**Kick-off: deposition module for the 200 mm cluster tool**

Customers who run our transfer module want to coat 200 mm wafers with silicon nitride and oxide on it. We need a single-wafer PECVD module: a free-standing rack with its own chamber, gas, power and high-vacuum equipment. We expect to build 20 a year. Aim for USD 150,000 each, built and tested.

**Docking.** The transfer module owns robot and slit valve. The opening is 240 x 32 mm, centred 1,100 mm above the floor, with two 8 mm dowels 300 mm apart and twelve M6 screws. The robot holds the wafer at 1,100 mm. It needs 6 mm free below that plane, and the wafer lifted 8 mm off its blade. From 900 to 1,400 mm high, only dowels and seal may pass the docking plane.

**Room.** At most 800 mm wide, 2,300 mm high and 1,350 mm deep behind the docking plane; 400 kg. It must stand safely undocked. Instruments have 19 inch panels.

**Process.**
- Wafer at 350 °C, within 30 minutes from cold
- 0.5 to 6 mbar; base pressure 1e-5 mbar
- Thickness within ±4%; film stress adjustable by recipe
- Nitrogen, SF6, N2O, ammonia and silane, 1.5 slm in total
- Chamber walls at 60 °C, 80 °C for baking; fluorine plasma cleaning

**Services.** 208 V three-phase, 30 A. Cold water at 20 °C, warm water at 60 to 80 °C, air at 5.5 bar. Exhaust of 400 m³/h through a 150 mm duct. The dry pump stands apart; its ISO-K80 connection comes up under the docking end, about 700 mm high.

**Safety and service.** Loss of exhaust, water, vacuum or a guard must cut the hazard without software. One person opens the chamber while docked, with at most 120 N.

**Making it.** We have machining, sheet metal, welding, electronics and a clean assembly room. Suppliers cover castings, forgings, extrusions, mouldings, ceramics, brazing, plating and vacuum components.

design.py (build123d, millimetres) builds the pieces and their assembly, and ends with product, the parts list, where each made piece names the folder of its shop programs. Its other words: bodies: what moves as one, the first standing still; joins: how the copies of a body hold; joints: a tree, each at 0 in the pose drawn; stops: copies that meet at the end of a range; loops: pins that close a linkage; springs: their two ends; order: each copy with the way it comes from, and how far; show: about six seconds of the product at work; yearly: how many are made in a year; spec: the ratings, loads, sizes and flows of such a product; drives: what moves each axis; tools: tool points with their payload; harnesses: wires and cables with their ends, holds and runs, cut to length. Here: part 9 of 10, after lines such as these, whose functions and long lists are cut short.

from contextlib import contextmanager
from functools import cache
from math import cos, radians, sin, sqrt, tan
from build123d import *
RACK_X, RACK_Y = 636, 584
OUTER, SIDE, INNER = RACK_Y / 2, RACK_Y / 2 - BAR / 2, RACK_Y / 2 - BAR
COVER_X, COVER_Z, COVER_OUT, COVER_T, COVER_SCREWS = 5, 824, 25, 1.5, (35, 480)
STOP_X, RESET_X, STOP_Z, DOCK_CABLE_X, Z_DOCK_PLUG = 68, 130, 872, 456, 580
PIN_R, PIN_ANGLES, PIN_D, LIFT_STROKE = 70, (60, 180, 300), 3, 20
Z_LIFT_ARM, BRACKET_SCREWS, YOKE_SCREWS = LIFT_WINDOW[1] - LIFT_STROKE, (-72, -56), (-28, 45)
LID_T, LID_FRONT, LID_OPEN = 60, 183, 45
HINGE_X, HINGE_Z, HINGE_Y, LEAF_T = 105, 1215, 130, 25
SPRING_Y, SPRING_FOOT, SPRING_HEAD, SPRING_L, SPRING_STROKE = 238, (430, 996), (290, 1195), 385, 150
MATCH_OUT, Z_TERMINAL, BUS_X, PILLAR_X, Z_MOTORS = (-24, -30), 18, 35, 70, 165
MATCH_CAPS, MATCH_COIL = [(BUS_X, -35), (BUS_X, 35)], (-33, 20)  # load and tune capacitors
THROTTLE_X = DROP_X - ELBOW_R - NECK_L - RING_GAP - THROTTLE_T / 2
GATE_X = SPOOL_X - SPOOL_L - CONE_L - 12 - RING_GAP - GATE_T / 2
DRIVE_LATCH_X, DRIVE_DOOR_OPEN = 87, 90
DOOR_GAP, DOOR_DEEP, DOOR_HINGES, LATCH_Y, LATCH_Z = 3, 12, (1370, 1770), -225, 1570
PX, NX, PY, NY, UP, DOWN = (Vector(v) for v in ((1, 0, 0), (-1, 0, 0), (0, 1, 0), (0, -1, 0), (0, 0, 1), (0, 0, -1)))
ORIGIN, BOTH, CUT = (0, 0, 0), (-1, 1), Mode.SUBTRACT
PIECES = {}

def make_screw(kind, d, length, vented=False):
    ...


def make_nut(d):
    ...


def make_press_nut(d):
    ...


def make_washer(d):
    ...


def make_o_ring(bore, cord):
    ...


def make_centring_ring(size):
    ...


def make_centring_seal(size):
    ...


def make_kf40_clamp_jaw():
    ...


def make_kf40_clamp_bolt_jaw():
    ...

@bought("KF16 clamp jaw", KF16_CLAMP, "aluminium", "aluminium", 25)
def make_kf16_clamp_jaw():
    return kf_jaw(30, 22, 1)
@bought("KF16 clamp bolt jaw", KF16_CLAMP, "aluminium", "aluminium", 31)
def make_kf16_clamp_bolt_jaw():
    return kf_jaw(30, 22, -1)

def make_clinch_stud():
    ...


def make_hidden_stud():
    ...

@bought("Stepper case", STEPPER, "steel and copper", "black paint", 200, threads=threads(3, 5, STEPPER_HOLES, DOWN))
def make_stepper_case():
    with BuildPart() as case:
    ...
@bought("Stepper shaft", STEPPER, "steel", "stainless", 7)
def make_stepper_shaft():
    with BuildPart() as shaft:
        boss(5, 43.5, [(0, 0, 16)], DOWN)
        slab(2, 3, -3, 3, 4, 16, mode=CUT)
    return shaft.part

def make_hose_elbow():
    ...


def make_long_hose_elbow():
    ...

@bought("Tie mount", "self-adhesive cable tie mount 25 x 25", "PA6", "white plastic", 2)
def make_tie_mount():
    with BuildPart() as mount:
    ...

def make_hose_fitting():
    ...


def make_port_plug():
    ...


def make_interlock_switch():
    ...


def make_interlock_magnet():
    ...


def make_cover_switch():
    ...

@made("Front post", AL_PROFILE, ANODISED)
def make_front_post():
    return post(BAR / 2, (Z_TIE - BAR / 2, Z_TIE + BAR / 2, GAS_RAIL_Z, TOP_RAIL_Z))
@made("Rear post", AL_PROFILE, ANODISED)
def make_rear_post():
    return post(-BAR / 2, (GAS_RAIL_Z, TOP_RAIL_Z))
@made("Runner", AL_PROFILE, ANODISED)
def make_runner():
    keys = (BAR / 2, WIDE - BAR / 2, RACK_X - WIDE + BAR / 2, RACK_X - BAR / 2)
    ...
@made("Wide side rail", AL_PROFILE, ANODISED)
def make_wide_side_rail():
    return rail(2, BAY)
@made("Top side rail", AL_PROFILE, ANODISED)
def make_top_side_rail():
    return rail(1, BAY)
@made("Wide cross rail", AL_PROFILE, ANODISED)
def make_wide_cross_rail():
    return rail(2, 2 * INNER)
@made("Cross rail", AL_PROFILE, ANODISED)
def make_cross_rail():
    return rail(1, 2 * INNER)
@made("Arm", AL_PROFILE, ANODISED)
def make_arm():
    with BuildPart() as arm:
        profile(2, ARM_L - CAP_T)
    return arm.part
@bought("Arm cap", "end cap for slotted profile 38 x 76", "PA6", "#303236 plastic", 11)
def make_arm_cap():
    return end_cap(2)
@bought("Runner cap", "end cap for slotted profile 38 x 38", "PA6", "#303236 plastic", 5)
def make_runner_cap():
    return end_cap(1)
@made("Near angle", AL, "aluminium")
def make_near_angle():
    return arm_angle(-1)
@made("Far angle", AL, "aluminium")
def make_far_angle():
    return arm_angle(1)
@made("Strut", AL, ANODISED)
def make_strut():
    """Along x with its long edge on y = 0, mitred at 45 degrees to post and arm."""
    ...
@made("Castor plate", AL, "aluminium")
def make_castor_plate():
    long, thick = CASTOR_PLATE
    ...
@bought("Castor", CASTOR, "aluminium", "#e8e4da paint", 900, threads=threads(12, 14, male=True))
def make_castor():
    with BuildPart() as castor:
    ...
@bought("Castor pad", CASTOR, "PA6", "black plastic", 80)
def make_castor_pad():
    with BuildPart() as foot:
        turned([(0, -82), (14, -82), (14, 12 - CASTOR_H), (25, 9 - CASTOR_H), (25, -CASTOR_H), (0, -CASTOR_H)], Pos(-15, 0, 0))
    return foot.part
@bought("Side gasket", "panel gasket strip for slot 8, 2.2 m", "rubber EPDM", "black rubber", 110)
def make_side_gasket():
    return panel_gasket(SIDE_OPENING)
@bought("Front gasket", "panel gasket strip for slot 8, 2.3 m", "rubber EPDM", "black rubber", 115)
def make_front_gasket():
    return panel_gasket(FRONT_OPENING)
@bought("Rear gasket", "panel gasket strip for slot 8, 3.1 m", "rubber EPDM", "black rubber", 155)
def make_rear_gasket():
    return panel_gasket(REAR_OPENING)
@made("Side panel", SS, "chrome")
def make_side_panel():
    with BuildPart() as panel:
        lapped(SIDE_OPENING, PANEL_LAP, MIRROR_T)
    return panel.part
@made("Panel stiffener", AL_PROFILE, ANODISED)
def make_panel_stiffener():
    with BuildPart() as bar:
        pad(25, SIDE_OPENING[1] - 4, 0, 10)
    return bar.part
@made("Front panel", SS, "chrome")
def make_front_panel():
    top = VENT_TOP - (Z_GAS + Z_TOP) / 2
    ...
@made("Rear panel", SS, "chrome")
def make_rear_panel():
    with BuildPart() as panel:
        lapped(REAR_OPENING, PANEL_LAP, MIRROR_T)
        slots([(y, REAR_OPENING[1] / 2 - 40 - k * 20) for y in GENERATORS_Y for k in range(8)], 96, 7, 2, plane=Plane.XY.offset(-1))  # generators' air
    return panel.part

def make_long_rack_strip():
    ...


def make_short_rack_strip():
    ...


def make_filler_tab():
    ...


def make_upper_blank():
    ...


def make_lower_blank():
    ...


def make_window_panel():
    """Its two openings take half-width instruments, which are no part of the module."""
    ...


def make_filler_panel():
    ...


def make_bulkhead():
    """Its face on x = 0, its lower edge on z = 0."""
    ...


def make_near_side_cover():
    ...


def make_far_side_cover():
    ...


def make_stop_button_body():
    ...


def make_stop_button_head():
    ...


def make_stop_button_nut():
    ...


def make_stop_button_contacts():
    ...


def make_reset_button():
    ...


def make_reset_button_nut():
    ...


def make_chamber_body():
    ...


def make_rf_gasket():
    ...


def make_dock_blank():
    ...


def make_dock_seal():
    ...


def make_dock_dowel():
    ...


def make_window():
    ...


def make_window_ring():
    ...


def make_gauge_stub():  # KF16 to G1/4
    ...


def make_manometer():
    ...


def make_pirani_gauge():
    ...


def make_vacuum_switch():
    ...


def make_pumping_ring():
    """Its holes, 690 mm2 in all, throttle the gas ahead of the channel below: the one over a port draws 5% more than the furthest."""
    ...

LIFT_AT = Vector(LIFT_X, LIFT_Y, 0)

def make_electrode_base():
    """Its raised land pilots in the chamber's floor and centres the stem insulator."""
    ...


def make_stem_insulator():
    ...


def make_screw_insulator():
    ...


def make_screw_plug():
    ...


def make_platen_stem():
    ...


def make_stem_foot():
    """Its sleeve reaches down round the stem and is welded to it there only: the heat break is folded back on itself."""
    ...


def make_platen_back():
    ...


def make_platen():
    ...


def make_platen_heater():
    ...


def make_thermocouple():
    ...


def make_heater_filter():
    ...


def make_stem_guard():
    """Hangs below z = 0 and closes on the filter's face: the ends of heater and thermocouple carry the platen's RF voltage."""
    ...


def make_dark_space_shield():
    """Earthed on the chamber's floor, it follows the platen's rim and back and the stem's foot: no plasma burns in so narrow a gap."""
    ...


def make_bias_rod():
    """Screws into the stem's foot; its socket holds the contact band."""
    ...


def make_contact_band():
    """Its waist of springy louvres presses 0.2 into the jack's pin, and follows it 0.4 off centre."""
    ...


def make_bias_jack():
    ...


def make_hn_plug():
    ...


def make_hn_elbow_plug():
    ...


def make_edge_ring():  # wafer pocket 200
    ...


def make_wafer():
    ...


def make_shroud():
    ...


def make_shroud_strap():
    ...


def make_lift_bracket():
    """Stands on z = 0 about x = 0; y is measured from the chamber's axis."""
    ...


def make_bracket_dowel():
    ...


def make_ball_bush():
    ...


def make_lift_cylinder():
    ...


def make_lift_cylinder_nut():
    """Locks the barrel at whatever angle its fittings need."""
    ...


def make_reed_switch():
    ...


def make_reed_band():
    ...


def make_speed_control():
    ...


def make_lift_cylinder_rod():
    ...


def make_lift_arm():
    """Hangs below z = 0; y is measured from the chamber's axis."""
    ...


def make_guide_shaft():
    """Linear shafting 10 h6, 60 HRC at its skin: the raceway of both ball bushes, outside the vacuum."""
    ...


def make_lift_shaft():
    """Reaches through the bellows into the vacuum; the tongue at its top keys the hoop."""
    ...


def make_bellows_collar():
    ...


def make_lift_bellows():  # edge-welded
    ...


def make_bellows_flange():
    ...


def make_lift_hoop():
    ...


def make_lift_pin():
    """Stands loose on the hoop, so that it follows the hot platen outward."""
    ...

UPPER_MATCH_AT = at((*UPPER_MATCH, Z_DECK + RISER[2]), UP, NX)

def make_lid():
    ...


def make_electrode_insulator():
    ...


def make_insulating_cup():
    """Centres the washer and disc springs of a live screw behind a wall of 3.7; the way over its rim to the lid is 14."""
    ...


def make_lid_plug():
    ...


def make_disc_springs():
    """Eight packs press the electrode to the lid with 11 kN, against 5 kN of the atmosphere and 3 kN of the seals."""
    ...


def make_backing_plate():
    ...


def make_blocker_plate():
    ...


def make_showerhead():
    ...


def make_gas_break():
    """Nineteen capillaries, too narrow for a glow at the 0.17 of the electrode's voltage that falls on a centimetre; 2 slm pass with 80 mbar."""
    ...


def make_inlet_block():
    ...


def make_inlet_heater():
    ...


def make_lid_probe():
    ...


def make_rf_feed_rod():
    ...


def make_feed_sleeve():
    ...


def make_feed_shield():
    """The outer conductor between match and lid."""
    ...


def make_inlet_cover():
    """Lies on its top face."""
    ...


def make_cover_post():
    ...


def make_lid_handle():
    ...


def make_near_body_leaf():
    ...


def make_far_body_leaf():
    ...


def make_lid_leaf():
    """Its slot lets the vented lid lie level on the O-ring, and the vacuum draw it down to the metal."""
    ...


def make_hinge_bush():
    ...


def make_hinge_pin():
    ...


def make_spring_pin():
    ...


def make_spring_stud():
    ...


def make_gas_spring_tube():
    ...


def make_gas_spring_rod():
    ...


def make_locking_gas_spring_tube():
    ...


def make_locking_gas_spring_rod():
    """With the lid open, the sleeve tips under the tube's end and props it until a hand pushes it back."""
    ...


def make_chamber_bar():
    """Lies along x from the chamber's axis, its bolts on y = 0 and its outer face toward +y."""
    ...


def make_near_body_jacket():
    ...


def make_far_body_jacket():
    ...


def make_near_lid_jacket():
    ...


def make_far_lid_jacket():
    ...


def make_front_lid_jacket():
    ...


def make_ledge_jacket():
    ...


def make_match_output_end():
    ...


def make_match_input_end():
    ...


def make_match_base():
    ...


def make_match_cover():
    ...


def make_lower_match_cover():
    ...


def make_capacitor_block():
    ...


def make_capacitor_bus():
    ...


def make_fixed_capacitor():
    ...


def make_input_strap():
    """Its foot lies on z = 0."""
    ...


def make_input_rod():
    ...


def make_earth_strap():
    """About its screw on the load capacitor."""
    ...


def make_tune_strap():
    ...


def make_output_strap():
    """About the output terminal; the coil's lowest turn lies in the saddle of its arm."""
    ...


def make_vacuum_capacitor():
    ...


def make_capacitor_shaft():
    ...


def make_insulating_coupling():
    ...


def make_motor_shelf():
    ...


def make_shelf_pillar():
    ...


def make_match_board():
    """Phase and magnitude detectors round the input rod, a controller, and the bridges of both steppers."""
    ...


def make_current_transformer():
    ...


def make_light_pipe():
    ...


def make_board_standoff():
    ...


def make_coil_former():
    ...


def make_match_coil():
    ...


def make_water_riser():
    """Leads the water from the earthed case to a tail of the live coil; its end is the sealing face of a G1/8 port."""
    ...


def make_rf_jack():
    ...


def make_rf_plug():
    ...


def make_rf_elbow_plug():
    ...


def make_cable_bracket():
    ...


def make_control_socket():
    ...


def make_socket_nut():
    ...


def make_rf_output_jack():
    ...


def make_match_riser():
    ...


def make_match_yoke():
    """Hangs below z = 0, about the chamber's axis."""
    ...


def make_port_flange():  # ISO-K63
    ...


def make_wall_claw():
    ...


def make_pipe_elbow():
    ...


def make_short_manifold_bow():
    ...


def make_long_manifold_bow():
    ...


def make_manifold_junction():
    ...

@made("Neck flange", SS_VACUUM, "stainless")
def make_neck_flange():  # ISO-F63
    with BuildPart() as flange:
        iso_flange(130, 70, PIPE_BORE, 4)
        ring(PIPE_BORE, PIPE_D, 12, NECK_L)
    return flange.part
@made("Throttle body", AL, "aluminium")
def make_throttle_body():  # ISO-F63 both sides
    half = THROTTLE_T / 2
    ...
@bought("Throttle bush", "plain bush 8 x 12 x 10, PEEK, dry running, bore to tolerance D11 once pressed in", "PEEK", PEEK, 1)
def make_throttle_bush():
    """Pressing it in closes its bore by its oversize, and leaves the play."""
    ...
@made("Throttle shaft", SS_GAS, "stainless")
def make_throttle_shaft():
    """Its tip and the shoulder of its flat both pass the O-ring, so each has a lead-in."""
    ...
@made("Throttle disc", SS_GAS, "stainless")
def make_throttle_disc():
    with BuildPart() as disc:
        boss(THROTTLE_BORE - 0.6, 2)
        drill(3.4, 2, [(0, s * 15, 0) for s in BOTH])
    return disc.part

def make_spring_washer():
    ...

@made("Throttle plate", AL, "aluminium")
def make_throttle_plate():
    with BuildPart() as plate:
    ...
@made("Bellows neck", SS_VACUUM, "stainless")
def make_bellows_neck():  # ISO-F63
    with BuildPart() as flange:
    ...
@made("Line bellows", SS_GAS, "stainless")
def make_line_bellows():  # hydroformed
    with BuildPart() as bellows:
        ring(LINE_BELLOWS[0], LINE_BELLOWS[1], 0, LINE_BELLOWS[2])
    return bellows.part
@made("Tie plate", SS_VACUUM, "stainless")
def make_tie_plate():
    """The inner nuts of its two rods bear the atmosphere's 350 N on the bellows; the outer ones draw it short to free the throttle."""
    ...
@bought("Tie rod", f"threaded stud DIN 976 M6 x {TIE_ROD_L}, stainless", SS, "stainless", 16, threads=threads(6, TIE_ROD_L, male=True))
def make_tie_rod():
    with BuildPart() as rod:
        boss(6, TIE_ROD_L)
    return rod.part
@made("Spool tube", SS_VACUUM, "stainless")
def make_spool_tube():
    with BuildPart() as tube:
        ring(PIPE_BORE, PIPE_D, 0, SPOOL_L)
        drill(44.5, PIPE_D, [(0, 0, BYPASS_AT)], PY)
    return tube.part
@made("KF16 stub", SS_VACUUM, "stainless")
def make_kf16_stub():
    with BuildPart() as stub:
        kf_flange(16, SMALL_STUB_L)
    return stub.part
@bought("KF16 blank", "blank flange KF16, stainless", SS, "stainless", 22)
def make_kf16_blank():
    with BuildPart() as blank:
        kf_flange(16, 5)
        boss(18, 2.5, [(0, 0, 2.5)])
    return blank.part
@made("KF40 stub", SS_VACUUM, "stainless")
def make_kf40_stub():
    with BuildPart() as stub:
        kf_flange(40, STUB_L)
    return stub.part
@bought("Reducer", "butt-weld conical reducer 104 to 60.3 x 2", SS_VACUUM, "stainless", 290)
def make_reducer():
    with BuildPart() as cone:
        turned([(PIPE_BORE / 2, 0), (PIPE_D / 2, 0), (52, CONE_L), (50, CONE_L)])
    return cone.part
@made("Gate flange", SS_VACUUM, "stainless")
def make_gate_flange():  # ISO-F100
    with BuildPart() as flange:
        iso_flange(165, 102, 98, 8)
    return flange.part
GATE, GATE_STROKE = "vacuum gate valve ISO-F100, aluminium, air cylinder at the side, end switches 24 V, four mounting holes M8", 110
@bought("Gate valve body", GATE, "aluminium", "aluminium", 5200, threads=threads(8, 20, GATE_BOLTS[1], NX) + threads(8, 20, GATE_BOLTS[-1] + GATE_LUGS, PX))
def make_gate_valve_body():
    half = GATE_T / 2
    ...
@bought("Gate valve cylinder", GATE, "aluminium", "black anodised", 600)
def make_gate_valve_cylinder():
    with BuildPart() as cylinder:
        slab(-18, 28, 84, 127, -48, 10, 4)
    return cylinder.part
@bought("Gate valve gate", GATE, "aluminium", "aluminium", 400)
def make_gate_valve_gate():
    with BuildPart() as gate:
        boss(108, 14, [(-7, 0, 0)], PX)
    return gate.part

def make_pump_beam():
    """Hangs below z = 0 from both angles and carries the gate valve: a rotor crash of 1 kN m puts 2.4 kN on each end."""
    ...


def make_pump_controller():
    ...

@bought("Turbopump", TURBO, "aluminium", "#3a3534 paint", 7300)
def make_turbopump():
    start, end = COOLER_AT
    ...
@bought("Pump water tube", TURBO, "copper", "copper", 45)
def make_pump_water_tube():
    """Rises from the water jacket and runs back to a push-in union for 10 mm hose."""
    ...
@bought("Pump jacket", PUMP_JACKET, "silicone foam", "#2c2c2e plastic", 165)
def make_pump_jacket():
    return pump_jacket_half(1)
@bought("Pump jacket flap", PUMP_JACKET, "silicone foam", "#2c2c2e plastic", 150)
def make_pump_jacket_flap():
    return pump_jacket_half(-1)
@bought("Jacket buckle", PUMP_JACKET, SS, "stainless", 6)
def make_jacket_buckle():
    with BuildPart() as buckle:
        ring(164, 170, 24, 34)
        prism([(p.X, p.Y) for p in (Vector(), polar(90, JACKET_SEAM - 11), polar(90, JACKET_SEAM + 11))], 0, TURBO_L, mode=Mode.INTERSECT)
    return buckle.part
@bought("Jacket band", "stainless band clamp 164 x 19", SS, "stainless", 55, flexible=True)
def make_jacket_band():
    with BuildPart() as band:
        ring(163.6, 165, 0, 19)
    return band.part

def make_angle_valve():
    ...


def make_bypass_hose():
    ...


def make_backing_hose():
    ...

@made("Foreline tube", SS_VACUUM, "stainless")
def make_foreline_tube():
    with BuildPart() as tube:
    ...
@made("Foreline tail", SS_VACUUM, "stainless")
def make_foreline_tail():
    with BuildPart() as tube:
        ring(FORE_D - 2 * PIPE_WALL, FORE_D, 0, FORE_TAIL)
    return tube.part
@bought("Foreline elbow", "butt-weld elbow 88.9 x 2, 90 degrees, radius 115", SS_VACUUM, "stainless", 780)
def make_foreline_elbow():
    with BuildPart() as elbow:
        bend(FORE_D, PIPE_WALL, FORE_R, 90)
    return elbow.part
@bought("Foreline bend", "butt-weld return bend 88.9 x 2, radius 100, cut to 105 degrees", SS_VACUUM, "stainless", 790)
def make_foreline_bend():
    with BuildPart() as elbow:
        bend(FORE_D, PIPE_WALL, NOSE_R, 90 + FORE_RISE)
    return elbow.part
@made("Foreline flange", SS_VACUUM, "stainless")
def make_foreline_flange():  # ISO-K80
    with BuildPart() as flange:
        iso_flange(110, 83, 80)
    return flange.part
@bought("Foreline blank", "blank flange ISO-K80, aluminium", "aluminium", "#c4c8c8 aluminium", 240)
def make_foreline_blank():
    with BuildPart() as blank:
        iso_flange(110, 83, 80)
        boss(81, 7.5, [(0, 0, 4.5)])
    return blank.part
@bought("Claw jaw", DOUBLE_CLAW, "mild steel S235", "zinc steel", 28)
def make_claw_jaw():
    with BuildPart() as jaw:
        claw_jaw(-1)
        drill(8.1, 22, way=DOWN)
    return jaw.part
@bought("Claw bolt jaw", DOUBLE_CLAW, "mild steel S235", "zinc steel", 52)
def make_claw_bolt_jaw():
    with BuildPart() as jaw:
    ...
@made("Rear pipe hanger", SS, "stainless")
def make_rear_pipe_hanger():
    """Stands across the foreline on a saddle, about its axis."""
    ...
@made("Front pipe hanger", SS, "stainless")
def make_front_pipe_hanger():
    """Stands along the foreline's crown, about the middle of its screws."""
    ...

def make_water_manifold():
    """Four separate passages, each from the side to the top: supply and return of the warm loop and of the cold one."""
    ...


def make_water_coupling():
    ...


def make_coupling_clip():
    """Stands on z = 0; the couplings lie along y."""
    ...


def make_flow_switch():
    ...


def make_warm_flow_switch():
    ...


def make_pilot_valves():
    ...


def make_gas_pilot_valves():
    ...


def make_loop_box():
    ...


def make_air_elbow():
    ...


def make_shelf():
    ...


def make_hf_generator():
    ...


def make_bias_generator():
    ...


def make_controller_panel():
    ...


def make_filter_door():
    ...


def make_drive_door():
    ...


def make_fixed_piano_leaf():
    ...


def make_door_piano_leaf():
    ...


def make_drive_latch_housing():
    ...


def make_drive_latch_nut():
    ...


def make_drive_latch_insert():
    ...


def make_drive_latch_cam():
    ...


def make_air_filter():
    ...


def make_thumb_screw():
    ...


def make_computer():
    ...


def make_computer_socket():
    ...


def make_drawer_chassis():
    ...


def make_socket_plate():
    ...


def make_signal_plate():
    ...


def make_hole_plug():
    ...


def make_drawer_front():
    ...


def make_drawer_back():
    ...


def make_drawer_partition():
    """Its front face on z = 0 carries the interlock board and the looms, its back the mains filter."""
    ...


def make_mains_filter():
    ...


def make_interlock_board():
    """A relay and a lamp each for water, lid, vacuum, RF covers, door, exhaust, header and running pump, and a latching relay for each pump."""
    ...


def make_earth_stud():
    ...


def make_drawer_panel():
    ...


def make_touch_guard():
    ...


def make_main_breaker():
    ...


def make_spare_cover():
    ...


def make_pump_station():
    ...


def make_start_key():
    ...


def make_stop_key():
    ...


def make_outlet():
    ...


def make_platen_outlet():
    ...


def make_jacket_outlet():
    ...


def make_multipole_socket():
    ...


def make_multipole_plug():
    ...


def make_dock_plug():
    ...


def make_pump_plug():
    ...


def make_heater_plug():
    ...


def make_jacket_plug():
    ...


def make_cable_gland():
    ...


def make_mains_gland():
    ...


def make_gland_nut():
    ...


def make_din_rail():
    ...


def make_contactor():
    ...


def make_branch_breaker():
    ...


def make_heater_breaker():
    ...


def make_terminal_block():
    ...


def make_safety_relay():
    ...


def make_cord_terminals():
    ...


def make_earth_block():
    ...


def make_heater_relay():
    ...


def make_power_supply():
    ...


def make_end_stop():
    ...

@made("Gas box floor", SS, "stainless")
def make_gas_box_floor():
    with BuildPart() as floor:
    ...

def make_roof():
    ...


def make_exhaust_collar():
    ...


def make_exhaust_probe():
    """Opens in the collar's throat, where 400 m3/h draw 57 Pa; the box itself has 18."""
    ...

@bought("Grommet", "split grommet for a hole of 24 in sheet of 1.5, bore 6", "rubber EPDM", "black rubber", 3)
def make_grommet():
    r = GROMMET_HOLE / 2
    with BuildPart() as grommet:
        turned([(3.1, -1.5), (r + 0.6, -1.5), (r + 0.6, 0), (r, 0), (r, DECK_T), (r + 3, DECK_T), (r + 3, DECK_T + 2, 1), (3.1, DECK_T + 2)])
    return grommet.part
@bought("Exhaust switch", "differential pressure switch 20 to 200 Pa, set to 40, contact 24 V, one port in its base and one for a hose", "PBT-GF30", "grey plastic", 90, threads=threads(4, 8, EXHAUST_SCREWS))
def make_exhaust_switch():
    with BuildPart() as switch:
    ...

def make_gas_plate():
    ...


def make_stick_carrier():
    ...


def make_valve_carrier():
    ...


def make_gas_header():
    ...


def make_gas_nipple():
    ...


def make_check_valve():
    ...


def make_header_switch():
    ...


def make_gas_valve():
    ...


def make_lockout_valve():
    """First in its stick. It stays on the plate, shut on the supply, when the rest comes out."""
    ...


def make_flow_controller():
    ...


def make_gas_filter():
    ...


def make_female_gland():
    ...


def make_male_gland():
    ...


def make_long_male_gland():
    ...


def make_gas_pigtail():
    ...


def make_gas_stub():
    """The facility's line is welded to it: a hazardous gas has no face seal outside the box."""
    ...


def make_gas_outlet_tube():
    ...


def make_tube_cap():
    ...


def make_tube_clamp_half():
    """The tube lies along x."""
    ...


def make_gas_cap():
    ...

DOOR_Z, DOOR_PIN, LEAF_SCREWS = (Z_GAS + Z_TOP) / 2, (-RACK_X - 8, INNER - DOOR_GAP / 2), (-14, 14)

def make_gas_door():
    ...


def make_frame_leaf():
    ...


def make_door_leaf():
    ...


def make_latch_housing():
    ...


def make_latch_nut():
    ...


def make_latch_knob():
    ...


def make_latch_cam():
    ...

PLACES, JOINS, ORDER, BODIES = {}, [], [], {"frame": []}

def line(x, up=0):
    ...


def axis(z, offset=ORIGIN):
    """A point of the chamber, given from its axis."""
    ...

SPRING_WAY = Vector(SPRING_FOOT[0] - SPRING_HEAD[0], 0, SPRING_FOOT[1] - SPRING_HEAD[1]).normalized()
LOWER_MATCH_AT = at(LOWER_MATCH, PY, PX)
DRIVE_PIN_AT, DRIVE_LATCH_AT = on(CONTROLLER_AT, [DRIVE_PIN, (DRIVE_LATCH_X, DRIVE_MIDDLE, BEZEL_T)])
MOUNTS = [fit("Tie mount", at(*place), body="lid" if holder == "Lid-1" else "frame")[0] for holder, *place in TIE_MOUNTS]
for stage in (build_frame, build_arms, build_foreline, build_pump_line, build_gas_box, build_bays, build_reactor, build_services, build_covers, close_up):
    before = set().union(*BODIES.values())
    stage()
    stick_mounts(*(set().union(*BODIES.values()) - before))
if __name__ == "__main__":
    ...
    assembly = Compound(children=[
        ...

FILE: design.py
        *[place * make_spring_washer() for place in PLACES["Spring washer"]],  # Spring washer
        *[place * make_screw("Button", 3, 6) for place in PLACES["Button screw M3x6"]],  # Button screw M3x6
        *[place * make_screw("Hexagon", 8, 30) for place in PLACES["Hexagon screw M8x30"]],  # Hexagon screw M8x30
        *[place * make_pump_beam() for place in PLACES["Pump beam"]],  # Pump beam
        *[place * make_pump_controller() for place in PLACES["Pump controller"]],  # Pump controller
        *[place * make_screw("Button", 5, 12) for place in PLACES["Button screw M5x12"]],  # Button screw M5x12
        *[place * make_centring_ring("KF40") for place in PLACES["KF40 ring"]],  # KF40 ring
        *[place * make_centring_seal("KF40") for place in PLACES["KF40 seal"]],  # KF40 seal
        *[place * make_angle_valve() for place in PLACES["Angle valve"]],  # Angle valve
        *[place * make_air_elbow() for place in PLACES["Air elbow"]],  # Air elbow
        *[place * make_kf40_clamp_bolt_jaw() for place in PLACES["KF40 clamp bolt jaw"]],  # KF40 clamp bolt jaw
        *[place * make_kf40_clamp_jaw() for place in PLACES["KF40 clamp jaw"]],  # KF40 clamp jaw
        *[place * make_screw("Cap", 8, 60) for place in PLACES["Cap screw M8x60"]],  # Cap screw M8x60
        *[place * make_bypass_hose() for place in PLACES["Bypass hose"]],  # Bypass hose
        *[place * make_backing_hose() for place in PLACES["Backing hose"]],  # Backing hose
        *[place * make_pirani_gauge() for place in PLACES["Pirani gauge"]],  # Pirani gauge
        *[place * make_shelf() for place in PLACES["Shelf"]],  # Shelf
        *[place * make_press_nut(5) for place in PLACES["Press nut M5"]],  # Press nut M5
        *[place * make_screw("Countersunk", 5, 10) for place in PLACES["Countersunk screw M5x10"]],  # Countersunk screw M5x10
        *[place * make_gas_header() for place in PLACES["Gas header"]],  # Gas header
        *[place * make_port_plug() for place in PLACES["Port plug"]],  # Port plug
        *[place * make_long_male_gland() for place in PLACES["Long male gland"]],  # Long male gland
        *[place * make_gas_valve() for place in PLACES["Gas valve"]],  # Gas valve
        *[place * make_flow_controller() for place in PLACES["Flow controller"]],  # Flow controller
        *[place * make_lockout_valve() for place in PLACES["Lockout valve"]],  # Lockout valve
        *[place * make_gas_filter() for place in PLACES["Gas filter"]],  # Gas filter
        *[place * make_check_valve() for place in PLACES["Check valve"]],  # Check valve
        *[place * make_header_switch() for place in PLACES["Header switch"]],  # Header switch
        *[place * make_stick_carrier() for place in PLACES["Stick carrier"]],  # Stick carrier
        *[place * make_valve_carrier() for place in PLACES["Valve carrier"]],  # Valve carrier
        *[place * make_screw("Button", 5, 8) for place in PLACES["Button screw M5x8"]],  # Button screw M5x8
        *[place * make_gas_plate() for place in PLACES["Gas plate"]],  # Gas plate
        *[place * make_press_nut(4) for place in PLACES["Press nut M4"]],  # Press nut M4
        *[place * make_screw("Cap", 4, 10) for place in PLACES["Cap screw M4x10"]],  # Cap screw M4x10
        *[place * make_gas_pilot_valves() for place in PLACES["Gas pilot valves"]],  # Gas pilot valves
        *[place * make_screw("Cap", 5, 35) for place in PLACES["Cap screw M5x35"]],  # Cap screw M5x35
        *[place * make_interlock_switch() for place in PLACES["Interlock switch"]],  # Interlock switch
        *[place * make_screw("Button", 4, 20) for place in PLACES["Button screw M4x20"]],  # Button screw M4x20
        *[place * make_gas_door() for place in PLACES["Gas door"]],  # Gas door
        *[place * make_frame_leaf() for place in PLACES["Frame leaf"]],  # Frame leaf
        *[place * make_door_leaf() for place in PLACES["Door leaf"]],  # Door leaf
        *[place * make_latch_housing() for place in PLACES["Latch housing"]],  # Latch housing
        *[place * make_latch_knob() for place in PLACES["Latch knob"]],  # Latch knob
        *[place * make_latch_nut() for place in PLACES["Latch nut"]],  # Latch nut
        *[place * make_interlock_magnet() for place in PLACES["Interlock magnet"]],  # Interlock magnet
        *[place * make_nut(4) for place in PLACES["Nut M4"]],  # Nut M4
        *[place * make_latch_cam() for place in PLACES["Latch cam"]],  # Latch cam
        *[place * make_roof() for place in PLACES["Roof"]],  # Roof
        *[place * make_exhaust_collar() for place in PLACES["Exhaust collar"]],  # Exhaust collar
        *[place * make_exhaust_probe() for place in PLACES["Exhaust probe"]],  # Exhaust probe
        *[place * make_gas_pigtail() for place in PLACES["Gas pigtail"]],  # Gas pigtail
        *[place * make_female_gland() for place in PLACES["Female gland"]],  # Female gland
        *[place * make_male_gland() for place in PLACES["Male gland"]],  # Male gland
        *[place * make_gas_cap() for place in PLACES["Gas cap"]],  # Gas cap
        *[place * make_gas_stub() for place in PLACES["Gas stub"]],  # Gas stub
        *[place * make_tube_cap() for place in PLACES["Tube cap"]],  # Tube cap
        *[place * make_gas_outlet_tube() for place in PLACES["Gas outlet tube"]],  # Gas outlet tube
        *[place * make_tube_clamp_half() for place in PLACES["Tube clamp half"]],  # Tube clamp half
        *[place * make_screw("Cap", 6, 45) for place in PLACES["Cap screw M6x45"]],  # Cap screw M6x45
        *[place * make_bulkhead() for place in PLACES["Bulkhead"]],  # Bulkhead
        *[place * make_multipole_socket() for place in PLACES["Multipole socket"]],  # Multipole socket
        *[place * make_bias_generator() for place in PLACES["Bias generator"]],  # Bias generator
        *[place * make_rf_plug() for place in PLACES["RF plug"]],  # RF plug
        *[place * make_hf_generator() for place in PLACES["HF generator"]],  # HF generator
        *[place * make_long_rack_strip() for place in PLACES["Long rack strip"]],  # Long rack strip
        *[place * make_short_rack_strip() for place in PLACES["Short rack strip"]],  # Short rack strip
        *[place * make_filler_tab() for place in PLACES["Filler tab"]],  # Filler tab
        *[place * make_drawer_chassis() for place in PLACES["Drawer chassis"]],  # Drawer chassis
        *[place * make_press_nut(3) for place in PLACES["Press nut M3"]],  # Press nut M3
        *[place * make_drawer_front() for place in PLACES["Drawer front"]],  # Drawer front
        *[place * make_drawer_back() for place in PLACES["Drawer back"]],  # Drawer back
        *[place * make_clinch_stud() for place in PLACES["Clinch stud"]],  # Clinch stud
        *[place * make_outlet() for place in PLACES["Outlet"]],  # Outlet
        *[place * make_platen_outlet() for place in PLACES["Platen outlet"]],  # Platen outlet
        *[place * make_jacket_outlet() for place in PLACES["Jacket outlet"]],  # Jacket outlet
        *[place * make_socket_plate() for place in PLACES["Socket plate"]],  # Socket plate
        *[place * make_signal_plate() for place in PLACES["Signal plate"]],  # Signal plate
        *[place * make_hole_plug() for place in PLACES["Hole plug"]],  # Hole plug
        *[place * make_cable_gland() for place in PLACES["Cable gland"]],  # Cable gland
        *[place * make_mains_gland() for place in PLACES["Mains gland"]],  # Mains gland
        *[place * make_gland_nut() for place in PLACES["Gland nut"]],  # Gland nut
        *[place * make_earth_stud() for place in PLACES["Earth stud"]],  # Earth stud
        *[place * make_nut(6) for place in PLACES["Nut M6"]],  # Nut M6
        *[place * make_drawer_partition() for place in PLACES["Drawer partition"]],  # Drawer partition
        *[place * make_mains_filter() for place in PLACES["Mains filter"]],  # Mains filter
        *[place * make_board_standoff() for place in PLACES["Board standoff"]],  # Board standoff
        *[place * make_interlock_board() for place in PLACES["Interlock board"]],  # Interlock board
        *[place * make_screw("Button", 3, 5) for place in PLACES["Button screw M3x5"]],  # Button screw M3x5
        *[place * make_drawer_panel() for place in PLACES["Drawer panel"]],  # Drawer panel
        *[place * make_hidden_stud() for place in PLACES["Hidden stud"]],  # Hidden stud
        *[place * make_main_breaker() for place in PLACES["Main breaker"]],  # Main breaker
        *[place * make_spare_cover() for place in PLACES["Spare cover"]],  # Spare cover
        *[place * make_pump_station() for place in PLACES["Pump station"]],  # Pump station
        *[place * make_start_key() for place in PLACES["Start key"]],  # Start key
        *[place * make_stop_key() for place in PLACES["Stop key"]],  # Stop key
        *[place * make_din_rail() for place in PLACES["DIN rail"]],  # DIN rail
        *[place * make_end_stop() for place in PLACES["End stop"]],  # End stop
        *[place * make_contactor() for place in PLACES["Contactor"]],  # Contactor
        *[place * make_branch_breaker() for place in PLACES["Branch breaker"]],  # Branch breaker
        *[place * make_heater_breaker() for place in PLACES["Heater breaker"]],  # Heater breaker
        *[place * make_cord_terminals() for place in PLACES["Cord terminals"]],  # Cord terminals
        *[place * make_earth_block() for place in PLACES["Earth block"]],  # Earth block
        *[place * make_terminal_block() for place in PLACES["Terminal block"]],  # Terminal block
        *[place * make_heater_relay() for place in PLACES["Heater relay"]],  # Heater relay
        *[place * make_safety_relay() for place in PLACES["Safety relay"]],  # Safety relay
        *[place * make_power_supply() for place in PLACES["Power supply"]],  # Power supply
        *[place * make_heater_plug() for place in PLACES["Heater plug"]],  # Heater plug
        *[place * make_jacket_plug() for place in PLACES["Jacket plug"]],  # Jacket plug
        *[place * make_pump_plug() for place in PLACES["Pump plug"]],  # Pump plug
        *[place * make_multipole_plug() for place in PLACES["Multipole plug"]],  # Multipole plug
        *[place * make_controller_panel() for place in PLACES["Controller panel"]],  # Controller panel
        *[place * make_drive_door() for place in PLACES["Drive door"]],  # Drive door
        *[place * make_door_piano_leaf() for place in PLACES["Door piano leaf"]],  # Door piano leaf
        *[place * make_fixed_piano_leaf() for place in PLACES["Fixed piano leaf"]],  # Fixed piano leaf
        *[place * make_drive_latch_housing() for place in PLACES["Drive latch housing"]],  # Drive latch housing
        *[place * make_drive_latch_insert() for place in PLACES["Drive latch insert"]],  # Drive latch insert
        *[place * make_drive_latch_nut() for place in PLACES["Drive latch nut"]],  # Drive latch nut
        *[place * make_drive_latch_cam() for place in PLACES["Drive latch cam"]],  # Drive latch cam
        *[place * make_computer() for place in PLACES["Computer"]],  # Computer
        *[place * make_computer_socket() for place in PLACES["Computer socket"]],  # Computer socket
        *[place * make_screw("Button", 4, 10) for place in PLACES["Button screw M4x10"]],  # Button screw M4x10
        *[place * make_screw("Button", 4, 6) for place in PLACES["Button screw M4x6"]],  # Button screw M4x6
        *[place * make_air_filter() for place in PLACES["Air filter"]],  # Air filter
        *[place * make_filter_door() for place in PLACES["Filter door"]],  # Filter door
        *[place * make_thumb_screw() for place in PLACES["Thumb screw"]],  # Thumb screw
        *[place * make_upper_blank() for place in PLACES["Upper blank"]],  # Upper blank
        *[place * make_lower_blank() for place in PLACES["Lower blank"]],  # Lower blank
        *[place * make_filler_panel() for place in PLACES["Filler panel"]],  # Filler panel
        *[place * make_chamber_bar() for place in PLACES["Chamber bar"]],  # Chamber bar
        *[place * make_chamber_body() for place in PLACES["Chamber body"]],  # Chamber body
        *[place * make_electrode_base() for place in PLACES["Electrode base"]],  # Electrode base
        *[place * make_hose_fitting() for place in PLACES["Hose fitting"]],  # Hose fitting
        *[place * make_o_ring(182, 4) for place in PLACES["Seal ring 182x4"]],  # Seal ring 182x4
        *[place * make_o_ring(86, 3) for place in PLACES["Seal ring 86x3"]],  # Seal ring 86x3
        *[place * make_screw_insulator() for place in PLACES["Screw insulator"]],  # Screw insulator
        *[place * make_lift_shaft() for place in PLACES["Lift shaft"]],  # Lift shaft
        *[place * make_bellows_collar() for place in PLACES["Bellows collar"]],  # Bellows collar
        *[place * make_lift_bellows() for place in PLACES["Lift bellows"]],  # Lift bellows
        *[place * make_bellows_flange() for place in PLACES["Bellows flange"]],  # Bellows flange
        *[place * make_guide_shaft() for place in PLACES["Guide shaft"]],  # Guide shaft
        *[place * make_o_ring(24, 2.5) for place in PLACES["Seal ring 24x2.5"]],  # Seal ring 24x2.5
        *[place * make_screw("Cap", 4, 16) for place in PLACES["Cap screw M4x16"]],  # Cap screw M4x16
        *[place * make_lift_bracket() for place in PLACES["Lift bracket"]],  # Lift bracket
        *[place * make_bracket_dowel() for place in PLACES["Bracket dowel"]],  # Bracket dowel
        *[place * make_ball_bush() for place in PLACES["Ball bush"]],  # Ball bush
        *[place * make_screw("Set", 6, 40) for place in PLACES["Set screw M6x40"]],  # Set screw M6x40
        *[place * make_lift_cylinder() for place in PLACES["Lift cylinder"]],  # Lift cylinder
        *[place * make_lift_cylinder_nut() for place in PLACES["Lift cylinder nut"]],  # Lift cylinder nut
        *[place * make_lift_cylinder_rod() for place in PLACES["Lift cylinder rod"]],  # Lift cylinder rod
        *[place * make_reed_band() for place in PLACES["Reed band"]],  # Reed band
        *[place * make_reed_switch() for place in PLACES["Reed switch"]],  # Reed switch
        *[place * make_lift_arm() for place in PLACES["Lift arm"]],  # Lift arm
        *[place * make_screw("Cap", 6, 16) for place in PLACES["Cap screw M6x16"]],  # Cap screw M6x16
        *[place * make_screw("Cap", 6, 25) for place in PLACES["Cap screw M6x25"]],  # Cap screw M6x25
        *[place * make_screw("Cap", 5, 20) for place in PLACES["Cap screw M5x20"]],  # Cap screw M5x20
        *[place * make_screw("Cap", 6, 30) for place in PLACES["Cap screw M6x30"]],  # Cap screw M6x30
        *[place * make_speed_control() for place in PLACES["Speed control"]],  # Speed control
        *[place * make_stem_insulator() for place in PLACES["Stem insulator"]],  # Stem insulator
        *[place * make_lift_hoop() for place in PLACES["Lift hoop"]],  # Lift hoop
        *[place * make_screw("Button", 4, 12, True) for place in PLACES["Vented button screw M4x12"]],  # Vented button screw M4x12
        *[place * make_dark_space_shield() for place in PLACES["Dark space shield"]],  # Dark space shield
        *[place * make_screw("Cap", 4, 16, True) for place in PLACES["Vented cap screw M4x16"]],  # Vented cap screw M4x16
        *[place * make_platen() for place in PLACES["Platen"]],  # Platen
        *[place * make_platen_heater() for place in PLACES["Platen heater"]],  # Platen heater
        *[place * make_platen_back() for place in PLACES["Platen back"]],  # Platen back
        *[place * make_platen_stem() for place in PLACES["Platen stem"]],  # Platen stem
        *[place * make_stem_foot() for place in PLACES["Stem foot"]],  # Stem foot
        *[place * make_thermocouple() for place in PLACES["Thermocouple"]],  # Thermocouple
        *[place * make_bias_rod() for place in PLACES["Bias rod"]],  # Bias rod
        *[place * make_contact_band() for place in PLACES["Contact band"]],  # Contact band
        *[place * make_washer(5) for place in PLACES["Washer M5"]],  # Washer M5
        *[place * make_screw("Cap", 5, 40) for place in PLACES["Cap screw M5x40"]],  # Cap screw M5x40
        *[place * make_screw_plug() for place in PLACES["Screw plug"]],  # Screw plug
        *[place * make_bias_jack() for place in PLACES["Bias jack"]],  # Bias jack
        *[place * make_hn_plug() for place in PLACES["HN plug"]],  # HN plug
        *[place * make_cover_switch() for place in PLACES["Cover switch"]],  # Cover switch
        *[place * make_screw("Cap", 3, 25) for place in PLACES["Cap screw M3x25"]],  # Cap screw M3x25
        *[place * make_heater_filter() for place in PLACES["Heater filter"]],  # Heater filter
        *[place * make_stem_guard() for place in PLACES["Stem guard"]],  # Stem guard
        *[place * make_lift_pin() for place in PLACES["Lift pin"]],  # Lift pin
        *[place * make_pumping_ring() for place in PLACES["Pumping ring"]],  # Pumping ring
        *[place * make_edge_ring() for place in PLACES["Edge ring"]],  # Edge ring
        *[place * make_wafer() for place in PLACES["Wafer"]],  # Wafer
        *[place * make_o_ring(330, 5) for place in PLACES["Seal ring 330x5"]],  # Seal ring 330x5
        *[place * make_rf_gasket() for place in PLACES["RF gasket"]],  # RF gasket
        *[place * make_manifold_junction() for place in PLACES["Manifold junction"]],  # Manifold junction
        *[place * make_long_manifold_bow() for place in PLACES["Long manifold bow"]],  # Long manifold bow
        *[place * make_pipe_elbow() for place in PLACES["Pipe elbow"]],  # Pipe elbow
        *[place * make_port_flange() for place in PLACES["Port flange"]],  # Port flange
        *[place * make_short_manifold_bow() for place in PLACES["Short manifold bow"]],  # Short manifold bow
        *[place * make_wall_claw() for place in PLACES["Wall claw"]],  # Wall claw
        *[place * make_shroud() for place in PLACES["Shroud"]],  # Shroud
        *[place * make_shroud_strap() for place in PLACES["Shroud strap"]],  # Shroud strap
        *[place * make_o_ring(30, 2.5) for place in PLACES["Seal ring 30x2.5"]],  # Seal ring 30x2.5
        *[place * make_window() for place in PLACES["Window"]],  # Window
        *[place * make_window_ring() for place in PLACES["Window ring"]],  # Window ring
        *[place * make_screw("Button", 4, 12) for place in PLACES["Button screw M4x12"]],  # Button screw M4x12
        *[place * make_dock_seal() for place in PLACES["Dock seal"]],  # Dock seal
        *[place * make_dock_dowel() for place in PLACES["Dock dowel"]],  # Dock dowel
        *[place * make_dock_blank() for place in PLACES["Dock blank"]],  # Dock blank
        *[place * make_screw("Button", 6, 20) for place in PLACES["Button screw M6x20"]],  # Button screw M6x20
        *[place * make_near_body_leaf() for place in PLACES["Near body leaf"]],  # Near body leaf
        *[place * make_far_body_leaf() for place in PLACES["Far body leaf"]],  # Far body leaf
        *[place * make_screw("Cap", 8, 35) for place in PLACES["Cap screw M8x35"]],  # Cap screw M8x35
        *[place * make_o_ring(16, 2) for place in PLACES["Seal ring 16x2"]],  # Seal ring 16x2
        *[place * make_vacuum_switch() for place in PLACES["Vacuum switch"]],  # Vacuum switch
        *[place * make_gauge_stub() for place in PLACES["Gauge stub"]],  # Gauge stub
        *[place * make_manometer() for place in PLACES["Manometer"]],  # Manometer
        *[place * make_ledge_jacket() for place in PLACES["Ledge jacket"]],  # Ledge jacket
        *[place * make_screw("Button", 5, 10) for place in PLACES["Button screw M5x10"]],  # Button screw M5x10
        *[place * make_lid() for place in PLACES["Lid"]],  # Lid
        *[place * make_o_ring(250, 4) for place in PLACES["Seal ring 250x4"]],  # Seal ring 250x4
        *[place * make_electrode_insulator() for place in PLACES["Electrode insulator"]],  # Electrode insulator
        *[place * make_backing_plate() for place in PLACES["Backing plate"]],  # Backing plate
        *[place * make_o_ring(12, 2.5) for place in PLACES["Seal ring 12x2.5"]],  # Seal ring 12x2.5
        *[place * make_blocker_plate() for place in PLACES["Blocker plate"]],  # Blocker plate
        *[place * make_screw("Button", 4, 10, True) for place in PLACES["Vented button screw M4x10"]],  # Vented button screw M4x10
        *[place * make_showerhead() for place in PLACES["Showerhead"]],  # Showerhead
        *[place * make_screw("Cap", 5, 16, True) for place in PLACES["Vented cap screw M5x16"]],  # Vented cap screw M5x16
        *[place * make_washer(6) for place in PLACES["Washer M6"]],  # Washer M6
        *[place * make_disc_springs() for place in PLACES["Disc springs"]],  # Disc springs
        *[place * make_insulating_cup() for place in PLACES["Insulating cup"]],  # Insulating cup
        *[place * make_lid_plug() for place in PLACES["Lid plug"]],  # Lid plug
        *[place * make_screw("Cap", 5, 50) for place in PLACES["Cap screw M5x50"]],  # Cap screw M5x50
        *[place * make_gas_break() for place in PLACES["Gas break"]],  # Gas break
        *[place * make_rf_feed_rod() for place in PLACES["RF feed rod"]],  # RF feed rod
        *[place * make_feed_sleeve() for place in PLACES["Feed sleeve"]],  # Feed sleeve
        *[place * make_feed_shield() for place in PLACES["Feed shield"]],  # Feed shield
        *[place * make_match_output_end() for place in PLACES["Match output end"]],  # Match output end
        *[place * make_fixed_capacitor() for place in PLACES["Fixed capacitor"]],  # Fixed capacitor
        *[place * make_capacitor_block() for place in PLACES["Capacitor block"]],  # Capacitor block
        *[place * make_washer(4) for place in PLACES["Washer M4"]],  # Washer M4
        *[place * make_capacitor_bus() for place in PLACES["Capacitor bus"]],  # Capacitor bus
        *[place * make_vacuum_capacitor() for place in PLACES["Vacuum capacitor"]],  # Vacuum capacitor
        *[place * make_capacitor_shaft() for place in PLACES["Capacitor shaft"]],  # Capacitor shaft
        *[place * make_screw("Button", 6, 10) for place in PLACES["Button screw M6x10"]],  # Button screw M6x10
        *[place * make_match_coil() for place in PLACES["Match coil"]],  # Match coil
        *[place * make_output_strap() for place in PLACES["Output strap"]],  # Output strap
        *[place * make_tune_strap() for place in PLACES["Tune strap"]],  # Tune strap
        *[place * make_coil_former() for place in PLACES["Coil former"]],  # Coil former
        *[place * make_earth_strap() for place in PLACES["Earth strap"]],  # Earth strap
        *[place * make_input_strap() for place in PLACES["Input strap"]],  # Input strap
        *[place * make_input_rod() for place in PLACES["Input rod"]],  # Input rod
        *[place * make_insulating_coupling() for place in PLACES["Insulating coupling"]],  # Insulating coupling
        *[place * make_screw("Set", 4, 8) for place in PLACES["Set screw M4x8"]],  # Set screw M4x8
        *[place * make_water_riser() for place in PLACES["Water riser"]],  # Water riser
        *[place * make_o_ring(6, 1.5) for place in PLACES["Seal ring 6x1.5"]],  # Seal ring 6x1.5
        *[place * make_shelf_pillar() for place in PLACES["Shelf pillar"]],  # Shelf pillar
        *[place * make_motor_shelf() for place in PLACES["Motor shelf"]],  # Motor shelf
        *[place * make_screw("Button", 3, 10) for place in PLACES["Button screw M3x10"]],  # Button screw M3x10
        *[place * make_match_board() for place in PLACES["Match board"]],  # Match board
        *[place * make_current_transformer() for place in PLACES["Current transformer"]],  # Current transformer
        *[place * make_match_base() for place in PLACES["Match base"]],  # Match base
        *[place * make_match_input_end() for place in PLACES["Match input end"]],  # Match input end
        *[place * make_light_pipe() for place in PLACES["Light pipe"]],  # Light pipe
        *[place * make_screw("Button", 3, 12) for place in PLACES["Button screw M3x12"]],  # Button screw M3x12
        *[place * make_rf_jack() for place in PLACES["RF jack"]],  # RF jack
        *[place * make_control_socket() for place in PLACES["Control socket"]],  # Control socket
        *[place * make_match_riser() for place in PLACES["Match riser"]],  # Match riser
        *[place * make_hose_elbow() for place in PLACES["Hose elbow"]],  # Hose elbow
        *[place * make_rf_elbow_plug() for place in PLACES["RF elbow plug"]],  # RF elbow plug
        *[place * make_match_cover() for place in PLACES["Match cover"]],  # Match cover
        *[place * make_inlet_block() for place in PLACES["Inlet block"]],  # Inlet block
        *[place * make_inlet_heater() for place in PLACES["Inlet heater"]],  # Inlet heater
        *[place * make_o_ring(10, 1.5) for place in PLACES["Seal ring 10x1.5"]],  # Seal ring 10x1.5
        *[place * make_gas_nipple() for place in PLACES["Gas nipple"]],  # Gas nipple
        *[place * make_lid_probe() for place in PLACES["Lid probe"]],  # Lid probe

        *[place * make_cable_bracket() for place in PLACES["Cable bracket"]],  # Cable bracket
        *[place * make_long_hose_elbow() for place in PLACES["Long hose elbow"]],  # Long hose elbow
        *[place * make_cover_post() for place in PLACES["Cover post"]],  # Cover post
        *[place * make_inlet_cover() for place in PLACES["Inlet cover"]],  # Inlet cover
        *[place * make_socket_nut() for place in PLACES["Socket nut"]],  # Socket nut
        *[place * make_lid_handle() for place in PLACES["Lid handle"]],  # Lid handle
        *[place * make_lid_leaf() for place in PLACES["Lid leaf"]],  # Lid leaf
        *[place * make_hinge_bush() for place in PLACES["Hinge bush"]],  # Hinge bush
        *[place * make_hinge_pin() for place in PLACES["Hinge pin"]],  # Hinge pin
        *[place * make_spring_stud() for place in PLACES["Spring stud"]],  # Spring stud
        *[place * make_near_body_jacket() for place in PLACES["Near body jacket"]],  # Near body jacket
        *[place * make_screw("Button", 5, 30) for place in PLACES["Button screw M5x30"]],  # Button screw M5x30
        *[place * make_near_lid_jacket() for place in PLACES["Near lid jacket"]],  # Near lid jacket
        *[place * make_gas_spring_tube() for place in PLACES["Gas spring tube"]],  # Gas spring tube
        *[place * make_gas_spring_rod() for place in PLACES["Gas spring rod"]],  # Gas spring rod
        *[place * make_spring_pin() for place in PLACES["Spring pin"]],  # Spring pin
        *[place * make_far_body_jacket() for place in PLACES["Far body jacket"]],  # Far body jacket
        *[place * make_far_lid_jacket() for place in PLACES["Far lid jacket"]],  # Far lid jacket
        *[place * make_locking_gas_spring_tube() for place in PLACES["Locking gas spring tube"]],  # Locking gas spring tube
        *[place * make_locking_gas_spring_rod() for place in PLACES["Locking gas spring rod"]],  # Locking gas spring rod
        *[place * make_coupling_clip() for place in PLACES["Coupling clip"]],  # Coupling clip
        *[place * make_water_coupling() for place in PLACES["Water coupling"]],  # Water coupling
        *[place * make_front_lid_jacket() for place in PLACES["Front lid jacket"]],  # Front lid jacket
        *[place * make_match_yoke() for place in PLACES["Match yoke"]],  # Match yoke
        *[place * make_rf_output_jack() for place in PLACES["RF output jack"]],  # RF output jack
        *[place * make_lower_match_cover() for place in PLACES["Lower match cover"]],  # Lower match cover
        *[place * make_hn_elbow_plug() for place in PLACES["HN elbow plug"]],  # HN elbow plug
        *[place * make_water_manifold() for place in PLACES["Water manifold"]],  # Water manifold
        *[place * make_flow_switch() for place in PLACES["Flow switch"]],  # Flow switch
        *[place * make_warm_flow_switch() for place in PLACES["Warm flow switch"]],  # Warm flow switch
        *[place * make_pilot_valves() for place in PLACES["Pilot valves"]],  # Pilot valves
        *[place * make_loop_box() for place in PLACES["Loop box"]],  # Loop box
        *[place * make_near_side_cover() for place in PLACES["Near side cover"]],  # Near side cover
        *[place * make_stop_button_body() for place in PLACES["Stop button body"]],  # Stop button body
        *[place * make_stop_button_head() for place in PLACES["Stop button head"]],  # Stop button head
        *[place * make_stop_button_nut() for place in PLACES["Stop button nut"]],  # Stop button nut
        *[place * make_stop_button_contacts() for place in PLACES["Stop button contacts"]],  # Stop button contacts
        *[place * make_far_side_cover() for place in PLACES["Far side cover"]],  # Far side cover
        *[place * make_reset_button() for place in PLACES["Reset button"]],  # Reset button
        *[place * make_reset_button_nut() for place in PLACES["Reset button nut"]],  # Reset button nut
        *[place * make_dock_plug() for place in PLACES["Dock plug"]],  # Dock plug
        *[place * make_touch_guard() for place in PLACES["Touch guard"]],  # Touch guard
        *[place * make_window_panel() for place in PLACES["Window panel"]],  # Window panel
    ])

PIPE_MATES = [("Port flange", "ISO-K63 flange"), ("Neck flange", "ISO-F63 flange"), ("Gate flange", "ISO-F100 flange"), ("KF40 stub", "KF40 flange"), ("Gauge stub", "KF16 flange")]
SIDES = list(zip(BOTH, ("near", "far")))
TUNERS = [(f"{name} {job}", body, place * Pos(u, v, Z_MOTORS)) for name, body, place in (("upper", "lid", UPPER_MATCH_AT), ("lower", "frame", LOWER_MATCH_AT)) for job, (u, v) in zip(("load", "tune"), MATCH_CAPS)]


def joint(name, kind, fixed, point, way, travel=None, **more):
    return {"name": name, "type": kind, "on": fixed, "moves": name, "at": list(point), "axis": list(way), **({"range": travel} if travel else {}), **more}


def flow(medium, bar, inlet, outlet, **more):
    return {"of": medium, "bar": bar, "in": list(inlet), "out": list(outlet), **more}


WATER_WAYS = [("Hose fitting", 1, "Hose fitting", 0), ("Long hose elbow", 0, "Hose fitting", 2), ("Hose elbow", 0, "Hose elbow", 1)]  # electrode base, lid, upper coil

product = {
    "name": "PECVD process module for 200 mm wafers",
    "yearly": 20,

    "pieces": PIECES,
    "bodies": BODIES,
    "joins": JOINS,
    "joints": [
        joint("lid", "hinge", "frame", (HINGE_X, 0, HINGE_Z), NY, [0, LID_OPEN]),
        *[joint(f"{side} spring tube", "hinge", "lid", (SPRING_HEAD[0], s * SPRING_Y, SPRING_HEAD[1]), NY) for s, side in SIDES],
        *[joint(f"{side} spring rod", "slide", f"{side} spring tube", (SPRING_FOOT[0], s * SPRING_Y, SPRING_FOOT[1]), SPRING_WAY, [0, 140]) for s, side in SIDES],
        joint("lift", "slide", "frame", axis(Z_LIFT_ARM, LIFT_AT), UP, [0, LIFT_STROKE]),
        joint("throttle", "hinge", "frame", line(THROTTLE_X), UP, [0, 90]),
        joint("gate", "slide", "frame", line(GATE_X), UP, [0, GATE_STROKE]),
        *[joint(name, "hinge", body, place.position, Plane(place).z_dir, [-1800, 1800]) for name, body, place in TUNERS],
        joint("door", "hinge", "frame", (*DOOR_PIN, DOOR_Z), DOWN, [0, 180], after={"latch": 90}, holds_by="hand"),
        joint("latch", "hinge", "door", (-RACK_X, LATCH_Y, LATCH_Z), PX, [0, 90], holds_by=["Latch housing-1", "Latch knob-1"]),
        joint("drive door", "hinge", "frame", DRIVE_PIN_AT, UP, [0, DRIVE_DOOR_OPEN], after={"drive latch": 90}, holds_by="hand"),
        joint("drive latch", "hinge", "drive door", DRIVE_LATCH_AT, PY, [0, 90], holds_by=["Drive latch housing-1", "Drive latch insert-1"]),
        *[joint(f"{side} stop", "slide", "frame", (STOP_X, s * (OUTER + COVER_OUT), STOP_Z), NY * s, [0, 5], holds_by=[f"Stop button body-{k + 1}", f"Stop button head-{k + 1}"]) for k, (s, side) in enumerate(SIDES)],
    ],
    "loops": [{"between": [f"{side} spring rod", "frame"], "at": [SPRING_FOOT[0], s * SPRING_Y, SPRING_FOOT[1]], "axis": [0, 1, 0]} for s, side in SIDES],
    "stops": [
        {"joint": "lid", "at": 0, "between": ["Lid-1", "Chamber body-1"]},
        {"joint": "lid", "at": LID_OPEN, "between": ["Lid-1", "Near body leaf-1"]},
        {"joint": "lift", "at": 0, "between": ["Lift arm-1", "Set screw M6x40-1"]},
        {"joint": "lift", "at": LIFT_STROKE, "between": ["Lift arm-1", "Lift bracket-1"]},
        *[{"joint": "throttle", "at": angle, "between": ["Set screw M4x10-1", "Throttle body-1"]} for angle in (0, 90)],
        {"joint": "door", "at": 180, "between": ["Door leaf-1", "Frame leaf-1"]},
        *[{"joint": "drive door", "at": angle, "between": ["Drive door-1", "Controller panel-1"]} for angle in (0, DRIVE_DOOR_OPEN)],
    ],
